We sell servos and linkages to people who build model aircraft, and kit makers keep asking us for a self-contained electric retract for models up to 2 kg. It swings one landing gear leg through 90 degrees, plugs straight into a switched receiver channel and stays put at both ends with the power off. I'd like 40,000 a year at no more than 6 dollars each to make, packed. We have our own moulding, casting, turning, milling, pressing and board assembly, and the usual outside houses for gears, wire and tube work, powder metal, forgings, heading, extrusions, plating and catalogue parts.

The leg is 3 mm music wire, up to 100 mm from pivot to wheel, 55 g with the wheel. Give me 0.137 N m at the pivot on 6 V, and a full swing, locked, in under 1.5 s with that leg on anything from 4.8 to 6 V. Don't pull more than 1.2 A from the receiver, and a jammed leg mustn't cook the unit. For landing, count 30 N up the wire plus 10 N of drag at the wheel. If somebody drops it in harder, the wire should bend before our unit breaks. No more than 4 mm of rattle at the wheel, please.

It has to fit a space 62 long, 36 wide and 24 mm deep, weigh under 25 g, and the raised wire must lie along the unit inside that depth. Kits are already drilled for four 2.2 mm countersunk screws on 25 x 18 mm centres, the 25 across the unit, driven from outside the wing. Our bracket plate needs four M2 threads on the opposite face, 12.5 along and 12.9 across. The lead ends in a standard three-pin servo plug at 2.54 mm pitch. Expect grass, dust and some damp, but no dunking. Owners must be able to change a bent wire without opening it.

# The design

The landing sets the strength. 10 N of drag at 100 mm is 1 N m about the pivot, with 30 N up the wire. The wire itself starts to take a set at about 4.5 N m (2.65 mm³ x 1,700 MPa), but it folds only at 7.65 N m (4.5 mm³ x 1,700 MPa, with the whole section yielding). It bends where it leaves the trunnion, 6.5 mm from the pivot, so with a 100 mm leg those are 4.8 and 8.2 N m about the pivot. Some wire is a tenth stronger, so the inside should survive 9 N m. Raising the leg is easy by comparison: 55 g at 100 mm is 0.054 N m, against the 0.137 N m asked for. The wire's limit is more than fifty times the torque asked for, so I want the two on different paths.

**Keeping the landing out of the drive**

A worm wheel on the pivot would be compact, but at a 6 mm radius one tooth takes 167 N at the rated landing and 1,500 N at 9 N m. A lead screw with a nut driving a fork is better. Its thread locks itself: M2.5 x 0.45 has a lead angle of 3.7 degrees. If the thread alone held the leg, though, with the lug 6.3 mm above and 6.3 mm beside the pivot, 1 N m would push 79 N along the screw. A ball bearing small enough to fit is good for 74 N static.

So the fork's slot opens into a square V. The nut's lugs swing the leg until they are 6.6 mm past the pivot, then run another 1.1 mm onto a face parallel to the screw. Drag now pushes the lugs square against the roofs of two grooves in the housing, and nothing along the thread. The stroke is 15.4 mm. The other way, the extended trunnion meets the end of the housing floor, which is raised there to 3 mm: at 2 mm, 9 N m would put 122 MPa on it, about where nylon crushes. Retracted, the trunnion's heels rest on a ledge.

The lugs are round, 2.8 mm, where they drive, and 2.1 mm over flats where they lock. The down-lock contact is centred 8 mm from the pivot, so 1 N m is 125 N. It bears on 2 x 1.12 x 1.72 = 3.85 mm² of fork, which is 32 MPa. Glass-filled nylon crushes at about 120 MPa, so a nylon fork fails at 3.7 N m, before the wire. Aluminium A380 yields at 160 MPa, or 4.9 N m, which is past the wire's first set but short of its fold. Zinc would be stronger, but adds about 3 g and eats most of the mass margin. A milled trunnion would work too; at 40,000 a year and 6 dollars a unit, die casting wins, with only the strut bore and the M3 threads cut afterwards.

For the rated landing the groove roofs can stay nylon, because the lugs bear there on 2 x 1.69 x 1.7 = 5.7 mm²: 22 MPa for each N m. At 9 N m it would be some 196 MPa, and they would crush.

**Torque from a very small motor**

The fork's leverage is lowest at mid-swing, 6.3 mm. 26 N at the nut gives 164 N mm there, and after about a sixth lost in sliding, 137 N mm. At 0.232 mN m for each newton, the screw needs 6 mN m. An N10 motor, 12 x 10 x 12 mm, stalls at 3 mN m and 1 A. Direct drive is therefore out, and one 17:8 stage would leave the motor practically stalled. Two such stages give 4.52:1, and the second brings the drive back to the motor's axis, so motor and screw lie in one line.

The rated force then takes 0.6 A. With 6.4 ohms in the circuit the stall is 6 / 6.4 = 0.94 A. 17,200 rpm at the motor is 3,800 at the screw, or 28.5 mm/s.

The gears are module 0.3 on 3.75 mm centres, hobbed: brass, except the layshaft pinion, which is phosphor bronze because it runs on a fixed steel pin. Eight-tooth pinions would be undercut in the ordinary form, so I use a 25 degree pressure angle and a profile shift of 0.3.

A 682X bearing takes the thrust both ways, between a collar on the screw and the screw gear's hub. At 6 V the nut would stall at 44 N. The bearing's 74 N is a radial rating, and the usual limit for thrust on so small a ball bearing is a quarter of it, 18.5 N. Lifting the leg stays within that, but the rated 26 N doesn't. Before release its maker must confirm it for 44 N of thrust, or a thrust bearing must take its place. The screw's other end has 0.4 mm of room, so a long screw never pushes on the nylon. The screw is headed from C10C wire with a rolled thread. The nut is moulded from 4605 steel powder, along its lugs so that one tool makes the flats on both sides, then sintered, tapped and hardened. Plain pressed steel yields at 380 MPa, which the lugs reach at about 4.5 N m; 9 N m takes 760 MPa, and the hardened steel yields above 1,200. Turning and milling it would cost more at this volume.

**Fitting between the mounting screws**

The customer's screws leave 22.8 mm between them. The trunnion is 12.6 mm over its journals, and a motor 10 mm across its flats beside it makes 22.6 mm before any walls. The motor has to go behind, in a tail, which makes the unit long and slim: 54.8 mm.

The raised wire runs under that tail. Its top is at 9.1 mm from the flange's outer face and the tail's flat side at 9.3 mm. The motor's lower flat shows in a window, level with that side; a floor under it would cost another 0.8 mm of height.

I split the housing down the middle plane. A split at pivot height would let the landing pull the joint open. Here each journal has an unbroken 4.8 mm seat, and screw, bearing and motor lie in half seats. Both halves are PA6-GF30, moulded square to the seam over the M2 inserts, with a wall of 0.8 mm round the motor. The flange is a separate moulding that bridges the seam. It is open toward the tail, where the wire swings through.

Four 1.7 mm screws hold the flange to the body. The front and rear pairs stand 17 mm apart, so 1 N m puts roughly 59 N on a pair, plus its share of the 30 N.

**Knowing when to stop**

A potentiometer and a servo loop would cost more and tell me nothing I need. Two small switches under the board close 0.9 mm after the lock does, and 0.9 mm before the groove ends. The bridge then shorts the motor. A shunt lets the controller cut a jammed motor at 85 % of its starting current, or after 3 s.

The ribbon lies flat in a duct over the gears and motor. It leaves through a notch at the seam that squeezes its 0.85 mm to 0.75 mm. Two ribs hold the wires in the open half while the cover closes.

**Putting it together**

The right half lies in a nest. The layshaft goes in on its pin, pressed into two slots. Screw, bearing, gear, nut and trunnion go in as one group, then motor and board together. The left half closes over them. Its tongue and its 4 mm long pegs enter before any journal or lug does. Four 1.4 mm screws close the case, and the flange follows.

The owner clamps the wire with two M3 set screws on the pivot axis, reached through 3.2 mm holes in the sides. A bent wire comes out without opening the unit, but the sides lie inside the wing, so the four mounting screws have to come out first.

**Check against the brief**

- Space: met, 54.8 x 32 x 21 mm in 62 x 36 x 24, with the raised wire inside the depth.
- Mass: met. Adding up the pieces gives about 20 g, under the 25.
- Mounting holes, M2 threads and plug: met, with countersunk 2.5 mm holes on 25 x 18 mm, threads on 12.5 x 12.9 mm and three pins at 2.54 mm.
- Swing of 90 degrees: met; the extended stop stands 0.05 mm back, which allows about half a degree more.
- Torque: met by calculation at motor and fork, 0.137 N m at mid-swing, the worst place. The bearing isn't shown to stand that thrust.
- Time: met by calculation. At 4.8 V the nut runs at about 22 mm/s free and stalls at 34 N. The leg takes up to 8 N, which leaves 17 mm/s, or 0.9 s for the stroke, against 1.5 s.
- Current: met from rest, 0.94 A stalled against 1.2 A. Reversed in mid-swing, the motor would draw about 1.8 A, so the controller must stop it first; that isn't shown yet. Jam cut-off: to be tested.
- Rated landing: met by calculation at lock faces, lugs, grooves and journals. With the drag the other way, the stop takes 1 N m / 4.1 mm = 244 N on 8 x 3 mm of nylon, 10 MPa, and the journals' seats take 234 N on 15 mm², 16 MPa, where 120 would crush them. The flange screws' hold in the nylon is to be tested.
- Wire bends first: not met. By calculation the nut's lugs hold 9 N m, and so does the stop, at 91 MPa. The journals' seats don't: against the stop they take 9 N m / 4.1 mm = 2,195 N, less the 90 N at the wheel, on 2 x 1.6 x 4.7 = 15 mm² of nylon. That is 140 MPa, so they crush at about 7.7 N m. I also estimate that the prong's outer edge starts to yield at 4.2 N m. I expect a slight set there at first, not a break, but the groove roofs crush at 5.5 N m and a strong wire folds only at 9. Before release the trunnion, grooves and journal seats must be made strong enough for 9 N m, then tested together with the nut and stop; that may cost some of the spare height, width and mass. Steel in the groove roofs would need the M2 inserts shortened or moved, because only 0.8 mm of nylon lies between them, and the side walls that tie the roofs to the pivot have to be worked out at that load. One pair of flange screws then takes about 530 N, which the nylon must hold too. The model doesn't have this strengthening of trunnion, grooves and seats yet.
- Rattle: about 1 degree at the lock and 0.5 at the stop, near 3 mm at the wheel; to be tested.
- Holding without power: met at both ends by the lock. If power fails mid-swing the leg stays where it is, on the thread alone, and a landing then loads the bearing past its rating, with up to 159 N for each N m. That stays open: I have to ask the customer whether such a landing counts, and if so the bearing must be stronger.
- Grass, dust and damp: to be tested. Opening, window and notch are unsealed, and grease is the only protection so far. The board over the opening needs a varnish, kept off the switches, which isn't in the model yet.
- Wire change: met, with the unit taken out of the wing but not opened.
- Cost: not costed. Pieces, assembly and packing must be priced at 40,000 a year against the 6 dollars. The cast trunnion, stock motor and plain switches all serve it; the moulded and hardened nut costs more than a pressed one.

design.py (build123d, millimetres) builds the pieces and their assembly, and ends with product, the parts list, where each made piece names the folder of its shop programs. Its other words: bodies: what moves as one, the first standing still; joins: how the copies of a body hold; joints: a tree, each at 0 in the pose drawn; stops: copies that meet at the end of a range; couples: gears, screws, belts and cables; followers: pushed along until they touch; cables: drawn only; order: each copy with the way it comes from, and how far; show: about six seconds of the product at work; stands: false if it is held, hung or bolted down; mounted: what a wall, door or bench holds; pushed: stays until it is moved on; part_of: the larger machine; yearly: how many are made in a year; spec: the ratings, loads, sizes and flows of such a product; drives: what moves each axis; tools: tool points with their payload. Part 1 of 2:

FILE: design.py
from functools import cache
from math import acos, cos, pi, radians, sin, tan

from build123d import *


# Envelope: x runs from the blunt end along the tail, y along the pivot, z up from the flange's outer face
LENGTH, WIDTH, HEIGHT = 54.8, 32, 21
DRAFT, SKIN_DRAFT = 1, 0.6
WALL = 0.8  # least wall
END_PLAY, MOULD_PLAY, BREAK, LEAD_IN = 0.05, 0.1, 0.1, 0.3

# Flange
FLANGE_L, FLANGE_T, FLANGE_R = 24.3, 2.4, 2.3
OPENING_X, OPENING_W = 9.2, 10.6
MOUNT_PITCH, MOUNT_D, MOUNT_SINK_D = (18, 25), 2.5, 5
MOUNT_RING_D, MOUNT_RING_DEPTH = 4.8, 0.15
NOSE_SCREW, SIDE_SCREW = (4.6, 3.4), (21.6, 7.2)  # x, y of the flange screws
FLANGE_SCREW_D, FLANGE_SCREW_L, FLANGE_HEAD_D, FLANGE_CLEAR_D = 1.7, 6, 3.1, 1.9
FLANGE_PILOT_D, FLANGE_PILOT_DEPTH = 1.35, 4.3

# Housing, outside
SIDE_Y, CROWN_R = 7.3, 1.5
AXIS_Z, BELLY_Z = 14.3, 9.3  # motor and lead screw; flat side of the tail
NECK = [(24.6, 7.3, 7.32, 7.3), (27.4, 5.4, 6.9, 4.6), (30.4, 4.7, 7, 1.7)]  # x, then half width at belly, axis and top
GUSSET_R, THROAT_X = 3.5, 28.4
BARREL_X, BARREL_R, TAIL_R = (30.6, 37.3), 7.4, 6.85  # the tail's crown stays level to its end, for the least wall over the lead
INSERT_X, INSERT_Y, INSERT_D, INSERT_SUNK, INSERT_WELL_D = (9, 21.5), 6.45, 3, 0.3, 3.2
INSERT_L, INSERT_WAIST_D, INSERT_THREAD_D, INSERT_THREAD_L = 4.5, 2.6, 2, 3.8  # blind M2 inserts, moulded in
BOSS_R, BOSS_FOOT_Z, BOSS_FOOT_R, SIDE_BOSS_R, SIDE_BOSS_Z = 2.25, 11, 0.5, 2.3, 10
PLAIN_Y, PLAIN_D, PLAIN_DEPTH = 6.15, 1.5, 3
FLUTE_R, FLUTE_DEPTH, FLUTE_L = 1, 0.3, 4.2  # runs out from each plain hole toward the seam
PIVOT_X, PIVOT_Z, PIVOT_HOLE_D = 15.2, 8, 4.8
RING_H, RING_HOLE_D = 0.2, 3.2  # the pivot ring closes the journal's seat; its hole is wide enough to pass a set screw
CASE_SCREWS = [(1.8, 5.5, 4.6), (1.8, 16.2, 4.6), (25.6, 11, 4.9), (53.1, 17.6, 3.9)]  # x, z, seat of the head from the seam
CASE_SCREW_D, CASE_SCREW_L, CASE_HEAD_D, CASE_HEAD_H, CASE_BORE_D = 1.4, 8, 2.2, 0.8, 2.4
CASE_CLEAR_D, CASE_PILOT_D = 1.5, 1.1
WINDOW_L, WINDOW_Y = 11.6, 3.6
NOTCH_Z, NOTCH_Y = (19.25, 20), 1.35  # takes the ribbon's width, and squeezes it by 12 % of its thickness
TONGUE_W, TONGUE_L, TONGUE_TAPER = 3.4, 5, 5

# Housing, inside
ROOM_Y, CORED_Y, ROOF_Z = 4.2, 5.7, 20.15
ROOM_X, END_WALL, PIVOT_BOSS_R = (4.5, 25.9), 1, 3.4
PIVOT_FLOOR_Y = SIDE_Y - WALL
ALCOVE_X, ALCOVE_Y = 27.7, 3  # room in the neck for the down switch
PEGS, PEG_D, PEG_L = [(2.2, 8.7), (53.1, 11)], 1.4, 4  # x, z; they enter before journal, lug and board do
GEAR_ROOM_X, GEAR_ROOM_R, GEAR_ROOF_Z = (31.2, 37.4), 6.2, 18.2
LAY_POST_X, LAY_POST_W, LAY_POST_Y = 32.8, 3.2, 2.1
DUCT_Z, DUCT_Y = (19.2, 20.2), 2.15
NIP_X, NIP_W, NIP_H = (30, 36.5), 1, 0.2  # ribs that hold the wires in the open half

# Cam: the nut's lugs swing the fork with their round ends, then lie with their flats between its lock face and the groove's roof
SWING = 90
ARM = AXIS_Z - PIVOT_Z
LUG_D, LUG_T, LUG_Y = 2.8, 2.1, 6.2
SLOT_W, GROOVE_W, LOCK_PLAY = LUG_D + 0.2, LUG_T + 0.15, 0.03
GROOVE_Z = AXIS_Z + LUG_T / 2 + LOCK_PLAY - GROOVE_W / 2  # its roof takes the landing load, and so has the least play
HALF_STROKE, OVERRUN = 7.7, 0.7  # 6.6 swings the leg and 1.1 runs onto the lock; the groove ends by the overrun further on
NUT_X = PIVOT_X - HALF_STROKE
NUT_D, NUT_W, STRIKER_T, STRIKER_H = 4.2, 4, 1.5, 3.65
LOCK_FACE = ARM - LUG_T / 2 - LOCK_PLAY
UP_LOCK_PLAY = 0.12  # the up lock's prong lies straight between lug and ledge, so its face has more play
UP_LOCK_FACE = ARM - LUG_T / 2 - UP_LOCK_PLAY
DOWN_STOP_PLAY = 0.05  # the extended leg's stop stands back, so that the down lock closes freely
PRONG_REACH, PRONG_T, FORK_GAP, CAM_R, CHEEK_ROOT_R = 8.6, 2.3, 4.3, 0.2, 0.5
HEEL_DROP, HEEL_ANGLE, LEDGE_T = 0.5, 60, 1.5  # the heel of that prong rests on the ledge, below the pivot, and runs into the block's round back

# Trunnion, one aluminium die casting, about its pivot
BLOCK_Y, BLOCK_MOUTH, BLOCK_UNDER, HUB_R = 4, 6.5, 4, 3.6
JOURNAL_D, JOURNAL_Y, JOURNAL_CHAMFER, JOURNAL_ROOT_R = PIVOT_HOLE_D - 0.08, PIVOT_FLOOR_Y - 2 * MOULD_PLAY, 0.3, 0.3
STRUT_D, STRUT_DROP, STRUT_DEPTH = 3.05, 0.4, 8.8  # takes 3 mm strut wire, which passes under the tail
STRUT_CHAMFER, DRILL_POINT = 0.35, 118
LEG_L = 100
SET_SCREW_D, SET_SCREW_PITCH, SET_SCREW_L, SET_SCREW_KEY = 3, 0.5, 3, 1.5

# Lead screw and its bearing, along x
THREAD_D, THREAD_PITCH, THREAD_X = 2.5, 0.45, (4.9, 26.6)  # M2.5
BEARING_BORE, BEARING_D, BEARING_W, BEARING_X = 2.5, 6, 1.8, 28.6  # ball bearing 682X
INNER_RING_D, SHOULDER_D = 3.7, 5.2  # collar and gear hub touch the inner ring only, the housing the outer one
SCREW_X, TIP_D, THRUST_D, THRUST_L, SEAT_D = (3.45, 34.7), 1.8, 3.4, 0.8, 2.02
TIP_GAP = 0.4  # room for the scatter of a headed length, so that only the bearing takes thrust
SEAT_X = BEARING_X + BEARING_W

# Two like spur stages, which bring the drive back to the motor's axis. Angle and shift keep both gears free of undercut, with a contact ratio of 1.24
MODULE, PINION_TEETH, WHEEL_TEETH, PRESSURE_ANGLE, SHIFT = 0.3, 8, 17, 25, 0.3
TOPPING, BACKLASH = 0.02, 0.05  # the pinions' tips are turned down to a land of 0.08; the backlash comes off the wheels
STAGE = WHEEL_TEETH / PINION_TEETH
LAY_Y = MODULE * (PINION_TEETH + WHEEL_TEETH) / 2
WHEEL_W, WHEEL_BORE = 1.6, 2
LAY_X, LAY_L, LAY_TEETH_L, LAY_BORE, LAY_SEAT_D = LAY_POST_X + 0.1, 4.35, 2.55, 1.05, WHEEL_BORE + 0.025  # the wheel is a light press, so that the bore under it keeps its running play
LAY_PIN_D, LAY_PIN_L, LAY_SLOT_W = 1, 8, 0.96  # ISO 2338; pressed from the seam to the floor of two slots, where the teeth push it
MOTOR_PINION_X, MOTOR_PINION_L, MOTOR_PINION_BORE = 35.1, 2.1, 0.95

# N10 motor
MOTOR_X, MOTOR_D, MOTOR_FLATS, CAN_L, CAP_L = 38.6, 12, 10, 11, 1
NOSE_D, NOSE_L, SHAFT_D, SHAFT_L, TAG_Y, TAG_L = 4, 0.9, 1, 3.5, 3.4, 1.5
MOTOR_BACK = MOTOR_X + CAN_L + CAP_L

# Board, with 1.04 of room over it for parts of 0.9 at most, and the end switches, which the nut's striker pushes along their plungers
BOARD_X, BOARD_Y, BOARD_Z, BOARD_T = (3.1, 25.7), 4.05, 18.2, 0.8
BOARD_TABS, BOARD_TAB_Y = [(BOARD_X[0], 6.4), (11.7, 18.8)], 4.9
BOARD_TAIL_X, BOARD_TAIL_Y = ALCOVE_X - 0.3, ALCOVE_Y - 0.2
SWITCH_SIZE, PLUNGER_SIZE, PLUNGER_OUT = (2.8, 3.4, 1), (2.6, 1.2, 0.6), 1.3
PLUNGER_TRAVEL, PLUNGER_PRESSED = 1.25, 0.5  # it closes at 0.3, and the braked nut runs 0.2 further
PLUNGER_TIP = HALF_STROKE + STRIKER_T / 2 - PLUNGER_PRESSED  # the free tips, from the pivot
SWITCH_X = [PIVOT_X + end * (PLUNGER_TIP + PLUNGER_OUT + SWITCH_SIZE[0] / 2) for end in (-1, 1)]
PLUNGER_Z = BOARD_Z - SWITCH_SIZE[2] / 2
PAD_X, PAD_PITCH = 24.4, 1.3
PAD_Y = [k * PAD_PITCH - 2.2 for k in range(5)]  # brown, red and orange core, then the motor's two wires

# Lead and servo plug (JR type, 2.54 pitch)
CORE_D, MOTOR_WIRE_D = 0.85, 0.5
PLUG_L, PLUG_W, PLUG_T, PLUG_GRIP_L, PLUG_GRIP_W, PLUG_PITCH = 14, 7.7, 2.7, 5, 8.2, 2.54
PLUG_WAYS = [(k - 1) * PLUG_PITCH for k in range(3)]
PLUG_PLACE = Location((51.8, -34.3, 14.4), (-77, 140, 58))
LEAD_LOOP = [  # the free lead: point, direction, and the way across the ribbon from brown to orange
    ((58.5, 0, 18.5), (10, -1, -3), (2, 10, 2)),
    ((62, -0.5, 17), (8, -2, -6), (5, 8, 4)),
    ((66.5, -3, 13), (8, -6, -3), (6, 7, 3)),
    ((73, -9.5, 15.5), (4, -7, 6), (7, 7, 3)),
    ((74, -13, 20), (0, -5, 8), (8, 5, 3)),
    ((71, -19, 27.5), (-6, -6, 5), (1, 6, 8)),
    ((64, -24, 29.5), (-8, -5, -1), (-5, 7, 5)),
    ((58, -28, 26), (-6, -5, -6), (-2, 8, -5)),
    ((53.5, -32.5, 19.5), (-4, -4, -8), (5, 6, -5)),
]

ON_BASE = (Align.CENTER, Align.CENTER, Align.MIN)
UNDER_TOP = (Align.CENTER, Align.CENTER, Align.MAX)
SEAM = Plane.XZ  # its normal points into the left half
DRIVE_AXIS = Axis((0, 0, AXIS_Z), (1, 0, 0))


def across(x, y=0, z=AXIS_Z):
    """The plane square to the tail at x."""
    return Plane((x, y, z), (0, 1, 0), (1, 0, 0))


def prism(corners, depth, taper=DRAFT):
    """A drafted outline in x and z, from the seam into the left half."""
    with BuildPart() as drawn:
        with BuildSketch(SEAM):
            with BuildLine():
                Polyline(*corners, close=True)
            make_face()
        extrude(amount=depth, dir=SEAM.z_dir, taper=taper)
    return drawn.part


def span(x0, x1, z0, z1):
    return [(x0, z0), (x1, z0), (x1, z1), (x0, z1)]


def lead_in(x0, x1, z0, z1, depth=0, size=LEAD_IN):
    """The chamfer round the mouth of a pocket that begins at this depth from the seam."""
    return prism(span(x0 - size, x1 + size, z0 - size, z1 + size), size, 45).moved(Pos(0, -depth, 0))


def turned(*points):
    """A solid of revolution about z from its (radius, z) outline."""
    with BuildPart() as solid:
        with BuildSketch(Plane.XZ):
            with BuildLine():
                Polyline(*points, close=True)
            make_face()
        revolve(axis=Axis.Z)
    return solid.part


def round_room(x0, x1, radius, floor=AXIS_Z - 9, roof=HEIGHT - WALL, depth=9):
    """A room about the drive axis with drafted ends, floor and roof."""
    with BuildPart() as room:
        with BuildSketch(across(x0 - 1)):
            Circle(radius)
        extrude(amount=x1 - x0 + 2)
        add(prism(span(x0, x1, floor, roof), depth), mode=Mode.INTERSECT)
    return room.part


def insert_boss(x, foot):
    with BuildPart() as boss:
        with BuildSketch(Plane.XY.offset(foot)) as plan:
            with Locations((x, -INSERT_Y)):
                Circle(BOSS_R)
            with Locations((x, 1.5 - SIDE_Y)):
                Rectangle(2 * BOSS_R + 3, 3)
            fillet(plan.vertices().filter_by(lambda v: abs(v.Y + SIDE_Y) < 0.01 and abs(v.X - x) < BOSS_R), 0.9)
        extrude(amount=HEIGHT + 1 - foot)
        if foot == BOSS_FOOT_Z:
            fillet(boss.edges().group_by(Axis.Z)[0].filter_by_position(Axis.Y, -WIDTH, 0.01 - SIDE_Y), BOSS_FOOT_R)
    return boss.part


@cache
def half_skin():
    """The solid outside of the left half: body, bosses, neck, gear barrel and motor tail."""
    with BuildPart() as skin:
        with Locations((-1, 0, FLANGE_T)):
            Box(NECK[0][0] + 1, SIDE_Y, HEIGHT, align=(Align.MIN, Align.MAX, Align.MIN))
        # The neck flows from the square body into the round barrel
        for x, belly, waist, top in NECK:
            with BuildSketch(Plane.YZ.offset(x)):
                with BuildLine():
                    ThreePointArc((-belly, BELLY_Z - 0.2), (-waist, AXIS_Z), (-top, HEIGHT + 0.1))
                    Polyline((-top, HEIGHT + 0.1), (0, HEIGHT + 0.1), (0, FLANGE_T), (-belly, FLANGE_T), (-belly, BELLY_Z - 0.2))
                make_face()
        loft()
        with BuildSketch(Plane.XY.offset(AXIS_Z)):
            with BuildLine():
                start, step = BARREL_X[0] - 1.8, BARREL_X[1] + 1.2
                FilletPolyline((start, BARREL_R - 1.3), (BARREL_X[0], BARREL_R), (BARREL_X[1], BARREL_R), (step, TAIL_R), (LENGTH + 1, TAIL_R), radius=2)
                Polyline((LENGTH + 1, TAIL_R), (LENGTH + 1, 0), (start, 0), (start, BARREL_R - 1.3))
            make_face()
        revolve(axis=DRIVE_AXIS)
        # Insert bosses, blended into the wall; the short one has a rounded foot
        for x, foot in zip(INSERT_X, (BOSS_FOOT_Z, SIDE_BOSS_Z - 1)):
            add(insert_boss(x, foot))
        # Domed boss of the flange screw beside the opening
        side_x, side_y = SIDE_SCREW
        with BuildSketch(Plane((side_x, -side_y, FLANGE_T), (0, 1, 0), (1, 0, 0))):
            with BuildLine():
                shoulder = SIDE_BOSS_Z - FLANGE_T
                Polyline((0, shoulder + 3), (0, 0), (SIDE_BOSS_R, 0), (SIDE_BOSS_R, shoulder))
                TangentArc((SIDE_BOSS_R, shoulder), (0.8, shoulder + 3), tangent=(0, 1))
                Line((0.8, shoulder + 3), (0, shoulder + 3))
            make_face()
        revolve(axis=Axis((side_x, -side_y, 0), (0, 0, 1)))
        # Pivot ring
        with Locations(Plane((PIVOT_X, -SIDE_Y, PIVOT_Z), z_dir=SEAM.z_dir)):
            Cone(PIVOT_HOLE_D / 2 + BREAK, PIVOT_HOLE_D / 2 - BREAK, RING_H, align=ON_BASE)
        # Side outline: flat top, flat belly, and a gusset from the belly to the body
        with BuildSketch(SEAM) as outline:
            Polygon((0, 0), (FLANGE_L, 0), (FLANGE_L, BELLY_Z), (LENGTH, BELLY_Z), (LENGTH, HEIGHT), (0, HEIGHT), align=None)
            fillet(outline.vertices().sort_by_distance((0, HEIGHT))[0], CROWN_R)
            fillet(outline.vertices().sort_by_distance((FLANGE_L, BELLY_Z))[0], GUSSET_R)
        extrude(amount=WIDTH / 2, taper=SKIN_DRAFT, mode=Mode.INTERSECT)
    return skin.part


def top_holes():
    """x, y, diameter and depth of the holes in the left half's top: the wells over the inserts, and the plain hole."""
    return [(x, -INSERT_Y, INSERT_WELL_D, INSERT_SUNK) for x in INSERT_X] + [(PIVOT_X, -PLAIN_Y, PLAIN_D, PLAIN_DEPTH)]


def insert_places(side):
    return [Pos(x, side * INSERT_Y, HEIGHT - INSERT_SUNK) for x in INSERT_X]


def insert_blank():
    """Two knurled bands, and a waist between them that the nylon fills."""
    band, waist, step = INSERT_D / 2, INSERT_WAIST_D / 2, INSERT_L / 3
    return turned((0, 0), (band, 0), (band, -step), (waist, -step), (waist, -2 * step), (band, -2 * step), (band, -INSERT_L), (0, -INSERT_L))


def top_flute():
    """The shallow flute of the left half's top, and the room above it."""
    with BuildPart() as flute:
        with BuildSketch(SEAM.offset(PLAIN_Y)):
            with Locations((PIVOT_X, HEIGHT - FLUTE_DEPTH + FLUTE_R)):
                Circle(FLUTE_R)
                Rectangle(2 * FLUTE_R, 2, align=(Align.CENTER, Align.MIN))
        extrude(amount=FLUTE_L, dir=(0, FLUTE_L, FLUTE_DEPTH))
    return flute.part


@cache
def half_shell():
    """What both halves share, drawn as the left one."""
    stop_x, ledge_x, ledge_z = PIVOT_X - BLOCK_UNDER - DOWN_STOP_PLAY, NUT_X + 0.4, PIVOT_Z - HEEL_DROP
    floor_z, motor_r = BELLY_Z + WALL + 0.1, MOTOR_D / 2 + END_PLAY
    end_x, switch_floor = LENGTH - END_WALL, BOARD_Z - SWITCH_SIZE[2] - 0.15
    groove_l = 2 * (HALF_STROKE + OVERRUN) + LUG_D
    with BuildPart() as shell:
        add(half_skin())
        # Trunnion room, open below and toward the tail; the floor's raised end stops the extended leg, the ledge the retracted one, both with the trunnion's draft
        add(prism([(stop_x, 0), (THROAT_X, 0), (THROAT_X, BELLY_Z + 0.2), (24.1, BELLY_Z + 0.2), (24.1, 11.6), (24.9, 12.4), (ROOM_X[1], 12.7), (ROOM_X[1], ROOF_Z),
                   (BOARD_X[0] - 0.2, ROOF_Z), (BOARD_X[0] - 0.2, switch_floor), (ROOM_X[0], switch_floor), (ROOM_X[0], 9.7), (3.9, 9.7), (3.9, ledge_z),
                   (ledge_x, ledge_z), (ledge_x, ledge_z - LEDGE_T), (6.4, ledge_z - LEDGE_T), (6.4, 4.4), (8.2, 4.4), (9, 5.4), (stop_x, 5.4)], ROOM_Y), mode=Mode.SUBTRACT)
        add(prism(span(ROOM_X[1] - 0.3, ALCOVE_X, 12.9, ROOF_Z - 0.05), ALCOVE_Y), mode=Mode.SUBTRACT)
        # Below the pivot the side wall is flush with the flange's opening
        with BuildSketch(SEAM.offset(ROOM_Y)):
            Polygon((stop_x + 0.2, 0), (THROAT_X, 0), (THROAT_X, BELLY_Z), (stop_x + 0.2, BELLY_Z), align=None)
            with Locations((PIVOT_X, PIVOT_Z)):
                Circle(PIVOT_BOSS_R, mode=Mode.SUBTRACT)
        extrude(amount=OPENING_W / 2 - ROOM_Y, mode=Mode.SUBTRACT)
        # Coring of the side wall and of the blunt end
        with BuildSketch(SEAM.offset(ROOM_Y)):
            over, past, under = ledge_z + 0.2, ledge_x + 0.2, ledge_z - LEDGE_T - 0.2
            Polygon((4.1, over), (past, over), (past, under), (6.6, under), (6.6, 4.6), (8, 4.6), (8.8, 5.7), (12.8, 5.7), (12.8, 7.6), (23.2, 7.6), (23.2, 12.2), (8.3, 12.2), (8.3, 9.5), (4.1, 9.5), align=None)
            with Locations((PIVOT_X, PIVOT_Z)):
                Circle(PIVOT_BOSS_R, mode=Mode.SUBTRACT)
        extrude(amount=CORED_Y - ROOM_Y, mode=Mode.SUBTRACT)
        add(prism([(1.1, 10.3), (3.5, 10.3), (3.5, 12.2), (2.2, 12.2), (2.2, 14.4), (1.1, 14.4)], ROOM_Y), mode=Mode.SUBTRACT)
        # The journal's seat with its lead-in, and the hole in the ring; its boss stands proud, as the trunnion's thrust face
        thrust_y = BLOCK_Y + MOULD_PLAY
        with Locations(Plane((PIVOT_X, -thrust_y, PIVOT_Z), z_dir=SEAM.z_dir)):
            Cylinder(PIVOT_BOSS_R, ROOM_Y - thrust_y, align=ON_BASE)
            Cylinder(PIVOT_HOLE_D / 2, PIVOT_FLOOR_Y - thrust_y, align=ON_BASE, mode=Mode.SUBTRACT)
            Cylinder(RING_HOLE_D / 2, SIDE_Y, align=ON_BASE, mode=Mode.SUBTRACT)
            Cone(PIVOT_HOLE_D / 2 + LEAD_IN, PIVOT_HOLE_D / 2, LEAD_IN, align=ON_BASE, mode=Mode.SUBTRACT)
        # Guide groove of the nut's lug, whose ends stop the nut
        groove = (PIVOT_X - groove_l / 2, PIVOT_X + groove_l / 2, GROOVE_Z - GROOVE_W / 2, GROOVE_Z + GROOVE_W / 2)
        add(prism(span(*groove), LUG_Y + 0.15, 0), mode=Mode.SUBTRACT)
        add(lead_in(*groove, ROOM_Y), mode=Mode.SUBTRACT)
        # Slots for the board's tabs
        for x0, x1 in BOARD_TABS:
            slot = (x0 - MOULD_PLAY, x1 + MOULD_PLAY, BOARD_Z - END_PLAY, BOARD_Z + BOARD_T + END_PLAY)
            add(prism(span(*slot), BOARD_TAB_Y + MOULD_PLAY, 0), mode=Mode.SUBTRACT)
            with BuildSketch(SEAM.offset(ROOM_Y)):
                Polygon(*span(max(slot[0] - LEAD_IN, BOARD_X[0] - 0.1), slot[1] + LEAD_IN, slot[2] - LEAD_IN, slot[3] + LEAD_IN), align=None)
            extrude(amount=LEAD_IN, taper=45, mode=Mode.SUBTRACT)
        # Half seats of the screw's tip, of the bearing between its shoulders, and of the motor's nose
        tip_seat = (SCREW_X[0] - TIP_GAP, ROOM_X[0] + 0.2, TIP_D + 2 * MOULD_PLAY)
        bearing_seat = (BEARING_X - END_PLAY, SEAT_X + END_PLAY, BEARING_D)
        nose_seat = (GEAR_ROOM_X[1] - 0.2, MOTOR_X + 0.2, NOSE_D)
        for x0, x1, d in (tip_seat, bearing_seat, nose_seat, (ALCOVE_X - 0.2, GEAR_ROOM_X[0] + 0.2, SHOULDER_D)):
            with BuildSketch(across(x0)):
                Circle(d / 2)
            extrude(amount=x1 - x0, mode=Mode.SUBTRACT)
        for x0, x1, d in (tip_seat, bearing_seat, nose_seat):
            add(lead_in(x0, x1, AXIS_Z - d / 2 + 0.05, AXIS_Z + d / 2 - 0.05), mode=Mode.SUBTRACT)
        # Gear pocket; its roof keeps the wires off the teeth
        add(round_room(*GEAR_ROOM_X, GEAR_ROOM_R, floor_z, GEAR_ROOF_Z), mode=Mode.SUBTRACT)
        # Motor cradle: it opens in the belly, and a ledge lies on the motor's upper flat
        add(round_room(MOTOR_X - MOULD_PLAY, MOTOR_BACK + 0.25, motor_r, roof=AXIS_Z + MOTOR_FLATS / 2 + MOULD_PLAY), mode=Mode.SUBTRACT)
        add(prism(span(MOTOR_X - 0.1, MOTOR_X + WINDOW_L, BELLY_Z - 1, BELLY_Z + 1), WINDOW_Y), mode=Mode.SUBTRACT)
        add(lead_in(MOTOR_X - 0.05, MOTOR_BACK + 0.2, floor_z + 0.5, GEAR_ROOF_Z + 0.5), mode=Mode.SUBTRACT)
        # Wire duct from the board over gears and motor: a slot in which the ribbon lies flat
        add(prism(span(ALCOVE_X - 0.3, MOTOR_X, *DUCT_Z), DUCT_Y), mode=Mode.SUBTRACT)
        add(round_room(MOTOR_X - 0.3, end_x, motor_r + 0.03, DUCT_Z[0] - 0.1, depth=DUCT_Y), mode=Mode.SUBTRACT)
        add(lead_in(ALCOVE_X - 0.3, end_x - 0.3, *DUCT_Z, size=0.2), mode=Mode.SUBTRACT)
        # Room for the motor's tags, between the posts of a screw and a peg
        add(prism([(MOTOR_BACK - 0.3, floor_z), (51.6, floor_z), (51.6, 12.5), (end_x, 12.5), (end_x, 16.1), (51.75, 16.1), (51.75, 19.3), (MOTOR_BACK - 0.3, 19.3)], 3.1), mode=Mode.SUBTRACT)
        add(prism(span(MOTOR_BACK - 0.3, end_x - 0.1, 12.7, 15.9), 5.2), mode=Mode.SUBTRACT)
        # Notch that pinches the lead
        add(prism(span(end_x - 0.3, LENGTH + 1, *NOTCH_Z), NOTCH_Y), mode=Mode.SUBTRACT)
        add(lead_in(end_x - 0.3, LENGTH + 1, *NOTCH_Z, size=0.2), mode=Mode.SUBTRACT)
        for x, y, d, depth in top_holes():
            with Locations((x, y, HEIGHT)):
                Cylinder(d / 2, depth, align=UNDER_TOP, mode=Mode.SUBTRACT)
        add(top_flute(), mode=Mode.SUBTRACT)
        insert = insert_blank()
        with Locations(*insert_places(-1)):
            add(insert, mode=Mode.SUBTRACT)
        with Locations(*[(x, -y, FLANGE_T) for x, y in (NOSE_SCREW, SIDE_SCREW)]):
            Cylinder(FLANGE_PILOT_D / 2, FLANGE_PILOT_DEPTH, align=ON_BASE, mode=Mode.SUBTRACT)
    return shell.part


def end_patch(play=0):
    """The gap in the right half's end wall; the left half's tapered tongue enters it first, and guides the cover."""
    half, tip = TONGUE_W / 2 - play, TONGUE_W / 2 - play - TONGUE_L * tan(radians(TONGUE_TAPER))
    with BuildPart() as patch:
        with BuildSketch(across(LENGTH - END_WALL - 0.3)):
            Polygon((0, -half), (TONGUE_L - play, -tip), (TONGUE_L - play, tip), (0, half), align=None)
        extrude(amount=2)
    return patch.part


def head_bores():
    """The counterbores of the four case screws."""
    with BuildPart() as bores:
        for x, z, seat in CASE_SCREWS:
            with BuildSketch(SEAM.offset(seat)):
                with Locations((x, z)):
                    Circle(CASE_BORE_D / 2)
            extrude(amount=4, taper=-SKIN_DRAFT)
    return bores.part


def make_left_housing():
    with BuildPart() as tongue:
        add(prism(span(LENGTH - END_WALL, LENGTH, BELLY_Z, HEIGHT), TONGUE_L, SKIN_DRAFT).mirror(SEAM))
        add(end_patch(MOULD_PLAY), mode=Mode.INTERSECT)
    with BuildPart() as half:
        add(half_shell())
        add(tongue.part)
        add(head_bores(), mode=Mode.SUBTRACT)
        with BuildSketch(SEAM):
            with Locations(*[(x, z) for x, z, _ in CASE_SCREWS]):
                Circle(CASE_CLEAR_D / 2)
        extrude(amount=SIDE_Y, mode=Mode.SUBTRACT)
        # Locating pegs
        with BuildSketch(SEAM):
            with Locations(*PEGS):
                Circle(PEG_D / 2)
        extrude(amount=-PEG_L)
        chamfer(half.edges().filter_by(GeomType.CIRCLE).filter_by_position(Axis.Y, PEG_L - 0.01, PEG_L + 0.01), LEAD_IN)
    return half.part


def make_right_housing():
    with BuildPart() as half:
        add(half_shell().mirror(SEAM))
        add(end_patch(), mode=Mode.SUBTRACT)
        for x, z, seat in CASE_SCREWS:
            with Locations(Plane((x, 0, z), z_dir=(0, 1, 0))):
                Cylinder(CASE_PILOT_D / 2, CASE_SCREW_L - seat + 0.6, align=ON_BASE, mode=Mode.SUBTRACT)
        with Locations(*[Plane((x, 0, z), z_dir=(0, 1, 0)) for x, z in PEGS]):
            Cylinder(PEG_D / 2 + END_PLAY, PEG_L + 0.3, align=ON_BASE, mode=Mode.SUBTRACT)
            Cone(PEG_D / 2 + LEAD_IN, PEG_D / 2, LEAD_IN, align=ON_BASE, mode=Mode.SUBTRACT)
        # Post for the layshaft pin, and a hollow for the layshaft wheel
        with BuildSketch(SEAM.offset(-GEAR_ROOM_R - 0.1)):
            Polygon(*span(GEAR_ROOM_X[0] - 0.4, LAY_POST_X + 0.05, AXIS_Z - LAY_POST_W / 2, AXIS_Z + LAY_POST_W / 2), align=None)
        extrude(amount=GEAR_ROOM_R + 0.1 - LAY_POST_Y, taper=DRAFT)
        with BuildSketch(across(LAY_X + LAY_TEETH_L - 0.3, LAY_Y)):
            Circle(tip_radius(WHEEL_TEETH) + 0.15)
        extrude(amount=WHEEL_W + 0.55, mode=Mode.SUBTRACT)
        # The pin's slots in the post and in the motor's wall, flared toward the seam
        slot, mouth, floor = LAY_SLOT_W / 2, LAY_SLOT_W / 2 + LEAD_IN, LAY_Y + (LAY_PIN_D - LAY_SLOT_W) / 2
        with BuildSketch(across(SEAT_X + END_PLAY)):
            with BuildLine():
                Polyline((floor, slot), (LAY_Y - 0.8, slot), (LAY_POST_Y + 0.2, mouth), (1, mouth), (1, -mouth), (LAY_POST_Y + 0.2, -mouth), (LAY_Y - 0.8, -slot), (floor, -slot))
                TangentArc((floor, -slot), (floor, slot), tangent=(1, 0))
            make_face()
        extrude(amount=MOTOR_X - SEAT_X, dir=(1, 0, 0), mode=Mode.SUBTRACT)
        # Nips on the duct's floor
        for x in NIP_X:
            with BuildSketch(Plane.YZ.offset(x - NIP_W / 2)):
                Polygon((0.2, DUCT_Z[0] - 0.1), (DUCT_Y + 0.1, DUCT_Z[0] - 0.1), (DUCT_Y + 0.1, DUCT_Z[0] + NIP_H + 0.02), (0.6, DUCT_Z[0] + NIP_H), align=None)
            extrude(amount=NIP_W)
    return half.part


def flange_screws():
    return [(x, side * y) for x, y in (NOSE_SCREW, SIDE_SCREW) for side in (-1, 1)]


def flange_plate():
    with BuildPart() as plate:
        with BuildSketch(Plane.XY.offset(FLANGE_T)) as outline:
            with Locations((FLANGE_L / 2, 0)):
                RectangleRounded(FLANGE_L, WIDTH, FLANGE_R)
            with Locations((OPENING_X, 0)):
                Rectangle(FLANGE_L, OPENING_W, align=(Align.MIN, Align.CENTER), mode=Mode.SUBTRACT)
            fillet(outline.vertices().filter_by_position(Axis.Y, -OPENING_W / 2, OPENING_W / 2).group_by(Axis.X)[-1], FLANGE_R)
            fillet(outline.vertices().filter_by_position(Axis.X, OPENING_X - 0.01, OPENING_X + 0.01), 0.3)
        extrude(amount=-FLANGE_T, taper=DRAFT)
    return plate.part


def mount_holes():
    return [(FLANGE_L / 2 + i * MOUNT_PITCH[0] / 2, j * MOUNT_PITCH[1] / 2) for i in (-1, 1) for j in (-1, 1)]


def make_flange():
    outer_face = Plane((0, 0, 0), (1, 0, 0), (0, 0, -1))
    with BuildPart() as flange:
        add(flange_plate())
        with Locations(outer_face):
            with Locations(*mount_holes()):
                CounterSinkHole(MOUNT_D / 2, MOUNT_SINK_D / 2, counter_sink_angle=90)
            with Locations(*flange_screws()):
                CounterSinkHole(FLANGE_CLEAR_D / 2, FLANGE_HEAD_D / 2, counter_sink_angle=90)
        with Locations(*[(x, y, FLANGE_T) for x, y in mount_holes()]):
            Cylinder(MOUNT_RING_D / 2, MOUNT_RING_DEPTH, align=UNDER_TOP, mode=Mode.SUBTRACT)
    return flange.part


def cam_cut():
    """The slot and the two lock faces, square through both cheeks so that the lugs bear on their whole width."""
    flank = SLOT_W / 2 * cos(radians(45))
    up_corner, corner = UP_LOCK_FACE + 2 * flank, LOCK_FACE + 2 * flank  # where the slot opens into the two lock faces
    root, out = (ARM - 0.1) * cos(radians(45)), PRONG_REACH + 1
    with BuildPart() as cut:
        with BuildSketch(SEAM) as outline:
            with BuildLine():
                Polyline((-root - flank, root - flank), (-up_corner, UP_LOCK_FACE), (-out, UP_LOCK_FACE), (-out, out), (-LOCK_FACE, out), (-LOCK_FACE, corner), (flank - root, root + flank))
                TangentArc((flank - root, root + flank), (-root - flank, root - flank), tangent=(1, -1))
            make_face()
            fillet([outline.vertices().sort_by_distance(at)[0] for at in ((-up_corner, UP_LOCK_FACE), (-LOCK_FACE, corner))], CAM_R)
        extrude(amount=BLOCK_Y + 1, both=True)
    return cut.part


def trunnion_blank():
    """Block, fork and journals, before the gap between the cheeks and the holes."""
    back, tip = LOCK_FACE - PRONG_T, LOCK_FACE + 1
    heel_root = (-BLOCK_UNDER * cos(radians(HEEL_ANGLE)), -BLOCK_UNDER * sin(radians(HEEL_ANGLE)))
    with BuildPart() as blank:
        with BuildSketch(SEAM) as outline:
            with BuildLine():
                Polyline((0, -BLOCK_UNDER), (BLOCK_MOUTH, -BLOCK_UNDER), (BLOCK_MOUTH, HUB_R))
                # The sector backs the prong that bears the landing load
                RadiusArc((BLOCK_MOUTH, HUB_R), (-back, PRONG_REACH), -12)
                # The heel backs the prong that lifts the leg and holds it up
                Polyline((-back, PRONG_REACH), (-tip, PRONG_REACH), (-PRONG_REACH, tip), (-PRONG_REACH, -HEEL_DROP), (0.8 - HALF_STROKE, -HEEL_DROP), heel_root)
                RadiusArc(heel_root, (0, -BLOCK_UNDER), -BLOCK_UNDER)
            make_face()
            fillet(outline.vertices().filter_by(lambda v: max(abs(v.X), abs(v.Y)) > PRONG_REACH - 0.01 or v.X > BLOCK_MOUTH - 0.01), 0.4)
        extrude(amount=BLOCK_Y, taper=DRAFT)
        with BuildSketch() as journal:
            root, end = JOURNAL_D / 2, JOURNAL_D / 2 - (JOURNAL_Y - BLOCK_Y) * tan(radians(SKIN_DRAFT))
            Polygon((0, 0), (0, -JOURNAL_Y), (end, -JOURNAL_Y), (root, -BLOCK_Y), (HUB_R, -BLOCK_Y), (HUB_R, 0), align=None)
            fillet(journal.vertices().sort_by_distance((root, -BLOCK_Y))[0], JOURNAL_ROOT_R)
            chamfer(journal.vertices().sort_by_distance((end, -JOURNAL_Y))[0], JOURNAL_CHAMFER)
        revolve(axis=Axis.Y)
        mirror(about=SEAM)
        add(cam_cut(), mode=Mode.SUBTRACT)
    return blank.part


def fork_gap():
    """The room between the cheeks, for nut and screw; it widens upward, and runs right through between the heels."""
    foot, reach = 0.5, 16
    under, slope = BLOCK_UNDER + 1, tan(radians(DRAFT))
    with BuildPart() as gap:
        with BuildSketch(Plane.YZ):
            bottom, top = FORK_GAP / 2 - (foot + under) * slope, FORK_GAP / 2 + (reach - foot) * slope
            Polygon((-bottom, -under), (bottom, -under), (top, reach), (-top, reach), align=None)
        extrude(amount=reach, both=True)
        with BuildSketch(SEAM) as hub:
            Polygon((-BLOCK_UNDER, HUB_R), (-BLOCK_UNDER - (HUB_R + under) * slope, -under), (reach, -under), (reach, HUB_R), align=None)
            fillet(hub.vertices().sort_by_distance((-BLOCK_UNDER, HUB_R))[0], BLOCK_UNDER)
        extrude(amount=BLOCK_Y, both=True, mode=Mode.SUBTRACT)
        fillet(gap.edges().filter_by(lambda e: abs(e.center().X) < reach - 1 and -under + 0.1 < e.center().Z < HUB_R + 0.1 and abs(e.center().Y) > 1), CHEEK_ROOT_R)
    return gap.part


def strut_bore():
    """From the drill's point to its countersunk mouth."""
    r, floor = STRUT_D / 2, BLOCK_MOUTH - STRUT_DEPTH
    point = floor - r / tan(radians(DRILL_POINT / 2))
    outline = [(0, point), (r, floor), (r, BLOCK_MOUTH - STRUT_CHAMFER), (r + STRUT_CHAMFER, BLOCK_MOUTH), (0, BLOCK_MOUTH)]
    return turned(*outline).moved(across(0, 0, -STRUT_DROP).location)


def make_trunnion():
    """Both journals are tapped for the set screws, which clamp the strut in the block."""
    with BuildPart() as trunnion:
        add(trunnion_blank())
        add(fork_gap(), mode=Mode.SUBTRACT)
        add(strut_bore(), mode=Mode.SUBTRACT)
        Cylinder(SET_SCREW_D / 2, WIDTH, rotation=(90, 0, 0), mode=Mode.SUBTRACT)
    return trunnion.part


def nut_outline():
    """The barrel, and on it the striker of the end switches."""
    with BuildSketch(mode=Mode.PRIVATE) as outline:
        Circle(NUT_D / 2)
        Rectangle(STRIKER_T, STRIKER_H, align=(Align.CENTER, Align.MIN))
        fillet(outline.vertices().filter_by_position(Axis.Y, 1, STRIKER_H), 0.2)
    return outline.sketch


def lug_outline():
    """Round where it drives the fork, flat where it locks it."""
    with BuildSketch(mode=Mode.PRIVATE) as outline:
        Circle(LUG_D / 2)
        Rectangle(2 * LUG_D, LUG_T, mode=Mode.INTERSECT)
        fillet(outline.vertices().filter_by(lambda v: abs(v.Y) > LUG_T / 2 - 0.01), CAM_R)
    return outline.sketch


def make_nut():
    body, lug = nut_outline(), lug_outline()
    with BuildPart() as nut:
        extrude(body, NUT_W / 2, both=True)
        extrude(lug, LUG_Y, both=True)
        Cylinder(THREAD_D / 2, 2 * NUT_D, rotation=(0, 90, 0), mode=Mode.SUBTRACT)
    return nut.part


def make_lead_screw():
    """Tip, thread, plain shank, collar, bearing seat and gear seat, at their places along the tail."""
    with BuildPart() as screw:
        steps = [SCREW_X[0], *THREAD_X, BEARING_X - THRUST_L, BEARING_X, SEAT_X, SCREW_X[1]]
        for d, z0, z1 in zip((TIP_D, THREAD_D, THREAD_D - 0.65 * THREAD_PITCH, THRUST_D, BEARING_BORE, SEAT_D), steps, steps[1:]):
            with Locations((0, 0, z0)):
                Cylinder(d / 2, z1 - z0, align=ON_BASE)
        rims = screw.edges().filter_by(GeomType.CIRCLE).group_by(Axis.Z)
        chamfer([*rims[0], *rims[-1], rims[1].sort_by(SortBy.RADIUS)[-1]], 0.25)
        chamfer(screw.edges().filter_by(GeomType.CIRCLE).filter_by_position(Axis.Z, SEAT_X - 0.01, SEAT_X + 0.01).sort_by(SortBy.RADIUS)[-1], 0.15)
    return screw.part


def shift_of(teeth):
    return SHIFT if teeth == PINION_TEETH else -SHIFT


def backlash_of(teeth):
    return 0 if teeth == PINION_TEETH else BACKLASH


def tip_radius(teeth):
    return MODULE * (teeth / 2 + 1 + shift_of(teeth)) - (TOPPING if teeth == PINION_TEETH else 0)


def spur(teeth):
    """Involute teeth; the first tooth points along x."""
    alpha, pitch, tip = radians(PRESSURE_ANGLE), MODULE * teeth / 2, tip_radius(teeth)
    base, root = pitch * cos(alpha), pitch + MODULE * (shift_of(teeth) - 1.25)
    thick = MODULE * (pi / 2 + 2 * shift_of(teeth) * tan(alpha)) - backlash_of(teeth)
    involute = lambda a: tan(a) - a
    half = lambda r: thick / 2 / pitch + involute(alpha) - involute(acos(min(base / r, 1)))
    polar = lambda r, a: (r * cos(a), r * sin(a))
    radii = [base + (tip - base) * (k / 4) ** 1.5 for k in range(5)]
    foot = pi / teeth - MODULE * (pi / 4 - tan(alpha)) / root  # half of the tooth at the root, where the hob's tip has left the gap
    with BuildSketch(mode=Mode.PRIVATE) as gear:
        with BuildLine():
            for k in range(teeth):
                mid, step = 2 * pi * k / teeth, 2 * pi / teeth
                for side in (-1, 1):
                    Line(polar(root, mid + side * foot), polar(base, mid + side * half(base)))
                    Spline(*[polar(r, mid + side * half(r)) for r in radii])
                ThreePointArc(polar(tip, mid - half(tip)), polar(tip, mid), polar(tip, mid + half(tip)))
                ThreePointArc(polar(root, mid + foot), polar(root, mid + step / 2), polar(root, mid + step - foot))
        make_face()
    return gear.sketch


def make_motor_pinion():
    teeth = spur(PINION_TEETH)
    with BuildPart() as pinion:
        extrude(teeth, MOTOR_PINION_L, dir=(0, 0, 1))
        Hole(MOTOR_PINION_BORE / 2)
    return pinion.part


def make_layshaft_pinion():
    """The teeth run on, turned down, as splines that bite into the wheel's bore."""
    teeth, seat = spur(PINION_TEETH), LAY_SEAT_D / 2
    blank = turned((0, 0), (LAY_Y, 0), (LAY_Y, LAY_TEETH_L), (seat, LAY_TEETH_L), (seat, LAY_L - BREAK), (seat - BREAK, LAY_L), (0, LAY_L))
    with BuildPart() as pinion:
        extrude(teeth, LAY_L, dir=(0, 0, 1))
        add(blank, mode=Mode.INTERSECT)
        Hole(LAY_BORE / 2)
    return pinion.part


def make_layshaft_wheel():
    teeth = spur(WHEEL_TEETH)
    with BuildPart() as wheel:
        extrude(teeth, WHEEL_W, dir=(0, 0, 1))
        Hole(WHEEL_BORE / 2)
    return wheel.part


def make_screw_gear():
    """Its hub holds the bearing's inner ring against the screw's collar."""
    teeth = spur(WHEEL_TEETH)
    with BuildPart() as gear:
        extrude(teeth, WHEEL_W, dir=(0, 0, 1))
        Cylinder(THRUST_D / 2, SCREW_X[1] - SEAT_X, align=ON_BASE)
        Hole(WHEEL_BORE / 2)
        chamfer(gear.edges().group_by(Axis.Z)[-1], BREAK)
    return gear.part


def make_board():
    with BuildPart() as board:
        with BuildSketch() as outline:
            for (x0, x1), y in [(BOARD_X, BOARD_Y), ((BOARD_X[0], BOARD_TAIL_X), BOARD_TAIL_Y)] + [(tab, BOARD_TAB_Y) for tab in BOARD_TABS]:
                with Locations(((x0 + x1) / 2, 0)):
                    Rectangle(x1 - x0, 2 * y)
            fillet(outline.vertices().filter_by(lambda v: abs(v.Y) < BOARD_Y + 0.01), 0.5)
        extrude(amount=BOARD_T)
    return board.part


# Bought pieces


def motor_section(wall=0):
    with BuildSketch(mode=Mode.PRIVATE) as section:
        Circle(MOTOR_D / 2 - wall)
        Rectangle(MOTOR_D, MOTOR_FLATS - 2 * wall, mode=Mode.INTERSECT)
    return section.sketch


def cap_keys():
    with BuildPart() as keys:
        with Locations(*[(0, side * (MOTOR_FLATS / 2 - 0.25), CAN_L) for side in (-1, 1)]):
            Box(2, 0.5, 1.3, align=UNDER_TOP)
    return keys.part

def make_motor_can():
    """Front face at z = 0, shaft toward -z; the magnets line its round sides."""
    section, keys = motor_section(), cap_keys()
    with BuildPart() as can:
        extrude(section, CAN_L, dir=(0, 0, 1))
        Cylinder(NOSE_D / 2, NOSE_L, align=UNDER_TOP)
        with Locations((0, 0, 1)):
            Cylinder(4.1, CAN_L, align=ON_BASE, mode=Mode.SUBTRACT)
        Cylinder(SHAFT_D / 2 + 0.02, 4, mode=Mode.SUBTRACT)
        add(keys, mode=Mode.SUBTRACT)
        # Pressed ribs that hold the magnets
        for side in (-1, 1):
            with BuildSketch(Plane.XZ.offset(side * MOTOR_FLATS / 2)):
                with Locations((-2.2, 4.8), (2.2, 4.8)):
                    SlotOverall(5, 0.6, rotation=90)
            extrude(amount=0.15, both=True, mode=Mode.SUBTRACT)
    return can.part


def make_motor_cap():
    section, keys = motor_section(), cap_keys()
    with BuildPart() as cap:
        extrude(section.moved(Pos(0, 0, CAN_L)), CAP_L, dir=(0, 0, 1))
        chamfer(cap.edges().group_by(Axis.Z)[-1], 0.35)
        add(keys)
        with Locations((0, 0, CAN_L + CAP_L)):
            Cylinder(1.5, 0.5, align=ON_BASE)
            Cylinder(SHAFT_D / 2 + 0.02, CAP_L, align=UNDER_TOP, mode=Mode.SUBTRACT)
            with Locations((-TAG_Y, 0, 0), (TAG_Y, 0, 0)):
                Box(0.25, 1.2, TAG_L, align=ON_BASE)
    return cap.part


def make_motor_rotor():
    """Shaft, three wound poles and commutator."""
    with BuildPart() as rotor:
        with Locations((0, 0, -SHAFT_L)):
            Cylinder(SHAFT_D / 2, SHAFT_L + CAN_L + CAP_L - END_PLAY, align=ON_BASE)
        with BuildSketch(Plane.XY.offset(2)):
            Circle(3.9)
            with PolarLocations(3.2, 3):
                Rectangle(3, 1, mode=Mode.SUBTRACT)
        extrude(amount=6.5)
        with Locations((0, 0, 1 + END_PLAY)):
            Cylinder(1, CAN_L - 1 - 2 * END_PLAY, align=ON_BASE)
    return rotor.part


def make_bearing_inner():
    with BuildPart() as ring:
        Cylinder(INNER_RING_D / 2, BEARING_W, align=ON_BASE)
        Hole(BEARING_BORE / 2)
    return ring.part


def make_bearing_outer():
    bore, face, rim = INNER_RING_D / 2 + 0.02, SHOULDER_D / 2 - 0.1, BEARING_D / 2
    blank = turned((bore, 0.2), (face, 0.2), (face, 0), (rim, 0), (rim, BEARING_W), (face, BEARING_W), (face, BEARING_W - 0.2), (bore, BEARING_W - 0.2))
    with BuildPart() as ring:
        add(blank)
        chamfer(ring.edges().filter_by(GeomType.CIRCLE).group_by(SortBy.RADIUS)[-1], BREAK)
    return ring.part


def make_switch_case():
    """Hangs from the board at z = 0, and is open toward +x."""
    length, width, height = PLUNGER_SIZE
    with BuildPart() as case:
        Box(*SWITCH_SIZE, align=UNDER_TOP)
        with Locations((SWITCH_SIZE[0] / 2, 0, -SWITCH_SIZE[2] / 2)):
            Box(length, width + 0.06, height + 0.06, align=(Align.MAX, Align.CENTER, Align.CENTER), mode=Mode.SUBTRACT)
    return case.part


def make_switch_plunger():
    """Its tip is at x = 0."""
    with BuildPart() as plunger:
        Box(*PLUNGER_SIZE, align=(Align.MAX, Align.CENTER, Align.CENTER))
        fillet(plunger.edges().filter_by(Axis.Z).group_by(Axis.X)[-1], 0.3)
    return plunger.part


def make_insert():
    blank = insert_blank()
    with BuildPart() as insert:
        add(blank)
        CounterSinkHole(INSERT_THREAD_D / 2, 1.15, INSERT_THREAD_L, counter_sink_angle=90)
    return insert.part


def cross_recess(size, depth):
    with BuildPart() as recess:
        Cone(0.25, size / 2, depth, align=UNDER_TOP)
        with BuildSketch():
            Rectangle(size, size / 4)
            Rectangle(size / 4, size)
        extrude(amount=-depth, mode=Mode.INTERSECT)
    return recess.part


def make_case_screw():
    r, head = CASE_SCREW_D / 2, CASE_HEAD_D / 2
    blank = turned((0, -CASE_SCREW_L), (r - 0.3, -CASE_SCREW_L), (r, 0.6 - CASE_SCREW_L), (r, 0), (head, 0), (head, CASE_HEAD_H), (0, CASE_HEAD_H))
    recess = cross_recess(1.5, 0.65)
    with BuildPart() as screw:
        add(blank)
        fillet(screw.edges().group_by(Axis.Z)[-1], 0.3)
        with Locations((0, 0, CASE_HEAD_H)):
            add(recess, mode=Mode.SUBTRACT)
    return screw.part


def make_flange_screw():
    r, head = FLANGE_SCREW_D / 2, FLANGE_HEAD_D / 2
    blank = turned((0, -FLANGE_SCREW_L), (r - 0.4, -FLANGE_SCREW_L), (r, 0.7 - FLANGE_SCREW_L), (r, r - head), (head, 0), (0, 0))
    recess = cross_recess(1.9, 0.9)
    with BuildPart() as screw:
        add(blank)
        add(recess, mode=Mode.SUBTRACT)
    return screw.part


def make_set_screw():
    with BuildPart() as screw:
        Cylinder(SET_SCREW_D / 2, SET_SCREW_L, align=UNDER_TOP)
        chamfer(screw.edges().filter_by(GeomType.CIRCLE), 0.35)
        with BuildSketch():
            RegularPolygon(SET_SCREW_KEY / 2, 6, major_radius=False)
        extrude(amount=-1.5, mode=Mode.SUBTRACT)
    return screw.part


def make_layshaft_pin():
    with BuildPart() as pin:
        Cylinder(LAY_PIN_D / 2, LAY_PIN_L, align=ON_BASE)
        chamfer(pin.edges().filter_by(GeomType.CIRCLE), BREAK)
    return pin.part


def make_plug_shell():
    """Wire end at x = 0, latch tongues on top; two bevels key it in the receiver."""
    with BuildPart() as shell:
        with BuildSketch(Plane.YZ) as nose:
            Rectangle(PLUG_W, PLUG_T)
            chamfer(nose.vertices().group_by(Axis.Y)[0], 0.6)
        extrude(amount=PLUG_L)
        Box(PLUG_GRIP_L, PLUG_GRIP_W, PLUG_T, align=(Align.MIN, Align.CENTER, Align.CENTER))
        for y in PLUG_WAYS:
            with Locations((0, y, 0)):
                Box(PLUG_L - 0.8, 1.9, 1.7, align=(Align.MIN, Align.CENTER, Align.CENTER), mode=Mode.SUBTRACT)
                Box(PLUG_L, 0.9, 0.9, align=(Align.MIN, Align.CENTER, Align.CENTER), mode=Mode.SUBTRACT)
            with BuildSketch(Plane.XY.offset(0.5)):
                with Locations((8.2, y)):
                    Rectangle(5.6, 1.9)
                with Locations((7, y)):
                    Rectangle(3.6, 1.2, mode=Mode.SUBTRACT)
            extrude(amount=1, mode=Mode.SUBTRACT)
    return shell.part


def make_plug_contact():
    with BuildPart() as contact:
        with Locations((8.8, 0, 0)):
            Box(PLUG_L - 0.8 - 8.8, 1.6, 1.7, align=(Align.MIN, Align.CENTER, Align.CENTER))
            Box(PLUG_L, 0.7, 0.7, align=(Align.MIN, Align.CENTER, Align.CENTER), mode=Mode.SUBTRACT)
        with Locations((9.1, 0, 0.85)):
            Box(1.7, 1.3, 0.3, align=(Align.MIN, Align.CENTER, Align.MIN))
        with Locations((2, 0, 0)):
            Box(6.8, 1.3, 1.2, align=(Align.MIN, Align.CENTER, Align.CENTER))
    return contact.part


def along(x, y=0, turn=0):
    """Lays a piece's z along the tail, turned about it."""
    return across(x, y).location * Rot(0, 0, turn)


HALF_WHEEL = 180 / WHEEL_TEETH  # turns a gap of the screw gear toward the layshaft
PIVOT = Pos(PIVOT_X, 0, PIVOT_Z)
SET_SCREW_TOP = STRUT_D / 2 + SET_SCREW_L

if __name__ == "__main__":
    insert, case_screw, flange_screw, set_screw = make_insert(), make_case_screw(), make_flange_screw(), make_set_screw()
    switch_case, plunger, contact = make_switch_case(), make_switch_plunger(), make_plug_contact()
    assembly = Compound(children=[
        Location() * make_right_housing(),  # Right housing-1
        Location() * make_left_housing(),  # Left housing-1
        Location() * make_flange(),  # Flange-1
        PIVOT * make_trunnion(),  # Trunnion-1
        *[PIVOT * Rot(side * 90, 0, 0) * Pos(0, 0, SET_SCREW_TOP) * set_screw for side in (1, -1)],  # Set screw
        Pos(NUT_X, 0, AXIS_Z) * Rot(90, 0, 0) * make_nut(),  # Nut-1
        along(0) * make_lead_screw(),  # Lead screw-1
        along(BEARING_X) * make_bearing_inner(),  # Bearing inner ring-1
        along(BEARING_X) * make_bearing_outer(),  # Bearing outer ring-1
        along(SCREW_X[1]) * Rot(180, 0, 0) * Rot(0, 0, HALF_WHEEL) * make_screw_gear(),  # Screw gear-1
        along(LAY_X, LAY_Y) * make_layshaft_pinion(),  # Layshaft pinion-1
        along(LAY_X + LAY_TEETH_L, LAY_Y) * make_layshaft_wheel(),  # Layshaft wheel-1
        along(MOTOR_X - 0.1 - LAY_PIN_L, LAY_Y) * make_layshaft_pin(),  # Layshaft pin-1
        along(MOTOR_PINION_X) * make_motor_pinion(),  # Motor pinion-1
        along(MOTOR_X) * make_motor_can(),  # Motor can-1
        along(MOTOR_X) * make_motor_cap(),  # Motor cap-1
        along(MOTOR_X) * make_motor_rotor(),  # Motor rotor-1
        Pos(0, 0, BOARD_Z) * make_board(),  # Board-1
        *[Pos(x, 0, BOARD_Z) * Rot(0, 0, turn) * switch_case for x, turn in zip(SWITCH_X, (0, 180))],  # End switch
        Pos(PIVOT_X - PLUNGER_TIP - PLUNGER_PRESSED, 0, PLUNGER_Z) * plunger,  # Switch plunger-1
        Pos(PIVOT_X + PLUNGER_TIP, 0, PLUNGER_Z) * Rot(0, 0, 180) * plunger,  # Switch plunger-2
        *[place * insert for side in (1, -1) for place in insert_places(side)],  # Insert
        *[Pos(x, -seat, z) * Rot(90, 0, 0) * case_screw for x, z, seat in CASE_SCREWS],  # Case screw
        *[Pos(x, y, 0) * Rot(180, 0, 0) * flange_screw for x, y in flange_screws()],  # Flange screw
        PLUG_PLACE * make_plug_shell(),  # Plug shell-1
        *[PLUG_PLACE * Pos(0, y, 0) * contact for y in PLUG_WAYS],  # Plug contact
    ])

X, Y, Z = [1, 0, 0], [0, 1, 0], [0, 0, 1]
LEFT, DOWN, FORE = [0, -1, 0], [0, 0, -1], [-1, 0, 0]
NYLON = {"material": "PA6-GF30", "finish": "#232324 plastic"}
BRASS = {"material": "brass C360", "finish": "brass"}
MOTOR = "brushed DC motor N10, 6 V, 18500 rpm, 3 mN m and 1 A stalled, neodymium magnets, knurled shaft"
SWITCH = "SMD detector switch, side push, 2.8 x 3.4 x 1, normally open, closes at 0.3 +-0.15 of 1.25 travel, 0.3 N, 5 V 10 mA"
BEARING = "miniature ball bearing 682X, 2.5 x 6 x 1.8, open, greased, 74 N static"
PLUG = "servo plug JR, 3 pins, 2.54 pitch, 3 A"
RATED_N, PEAK_N = 26, 36


def copies(name, count):
    return [f"{name}-{k + 1}" for k in range(count)]


def thread(male, d, pitch, start, end):
    return {"male": male, "d": d, "pitch": pitch, "from": start, "to": end}


def lead_core(k, colour):
    """One core of the ribbon, from its pad on the board through the duct to its contact in the plug."""
    pitch = CORE_D + 0.02
    y, on_board, in_duct, notch = k * pitch, BOARD_Z + BOARD_T + CORE_D / 2, DUCT_Z[1] - CORE_D / 2 - 0.03, sum(NOTCH_Z) / 2
    beside = y + DUCT_Y - 2 * MOTOR_WIRE_D - 1.5 * pitch - 0.02
    inside = [([PAD_X, PAD_Y[k + 1], on_board], X), ([ALCOVE_X + 0.3, beside, in_duct], X), ([MOTOR_BACK, beside, in_duct], X), ([LENGTH - END_WALL, y, notch], X), ([LENGTH + 0.3, y, notch], X)]
    loop = [(list(Vector(at) + Vector(side).normalized() * k * pitch), list(way)) for at, way, side in LEAD_LOOP]
    into_plug = list(Plane(PLUG_PLACE).x_dir)
    ends = [(list((PLUG_PLACE * Pos(x, PLUG_WAYS[k + 1], 0)).position), into_plug) for x in (0, 2)]
    return {"d": CORE_D, "finish": colour, "through": [["frame", at, way] for at, way in inside + loop + ends]}


def motor_wire(k, colour):
    """Both lie at the bottom of the right half's duct, behind the ribbon; the inner one crosses to the left tag behind the motor."""
    y, on_board, in_duct, behind = DUCT_Y - 0.01 - (1.5 - k) * MOTOR_WIRE_D, BOARD_Z + BOARD_T + MOTOR_WIRE_D / 2, NOTCH_Z[0] + 0.45, MOTOR_BACK + 0.78
    way = [([PAD_X, PAD_Y[3 + k], on_board], X), ([ALCOVE_X - 0.1, y, in_duct], X), ([MOTOR_BACK - 0.9, y, in_duct], X)]
    if k:
        way += [([behind, y + 0.2, 17.8], [0, 0.3, -1]), ([behind, TAG_Y - 0.3, AXIS_Z + 0.5], [0, 0.3, -1])]
    else:
        way += [([behind, y - 0.3, 17.8], [0, -0.4, -1]), ([behind, 0.3 - TAG_Y, AXIS_Z + 0.3], [0, -1, -0.4])]
    return {"d": MOTOR_WIRE_D, "finish": colour, "through": [["frame", at, way] for at, way in way]}


product = {
    "name": "Servoless electric landing gear retract",
    "yearly": 40000,
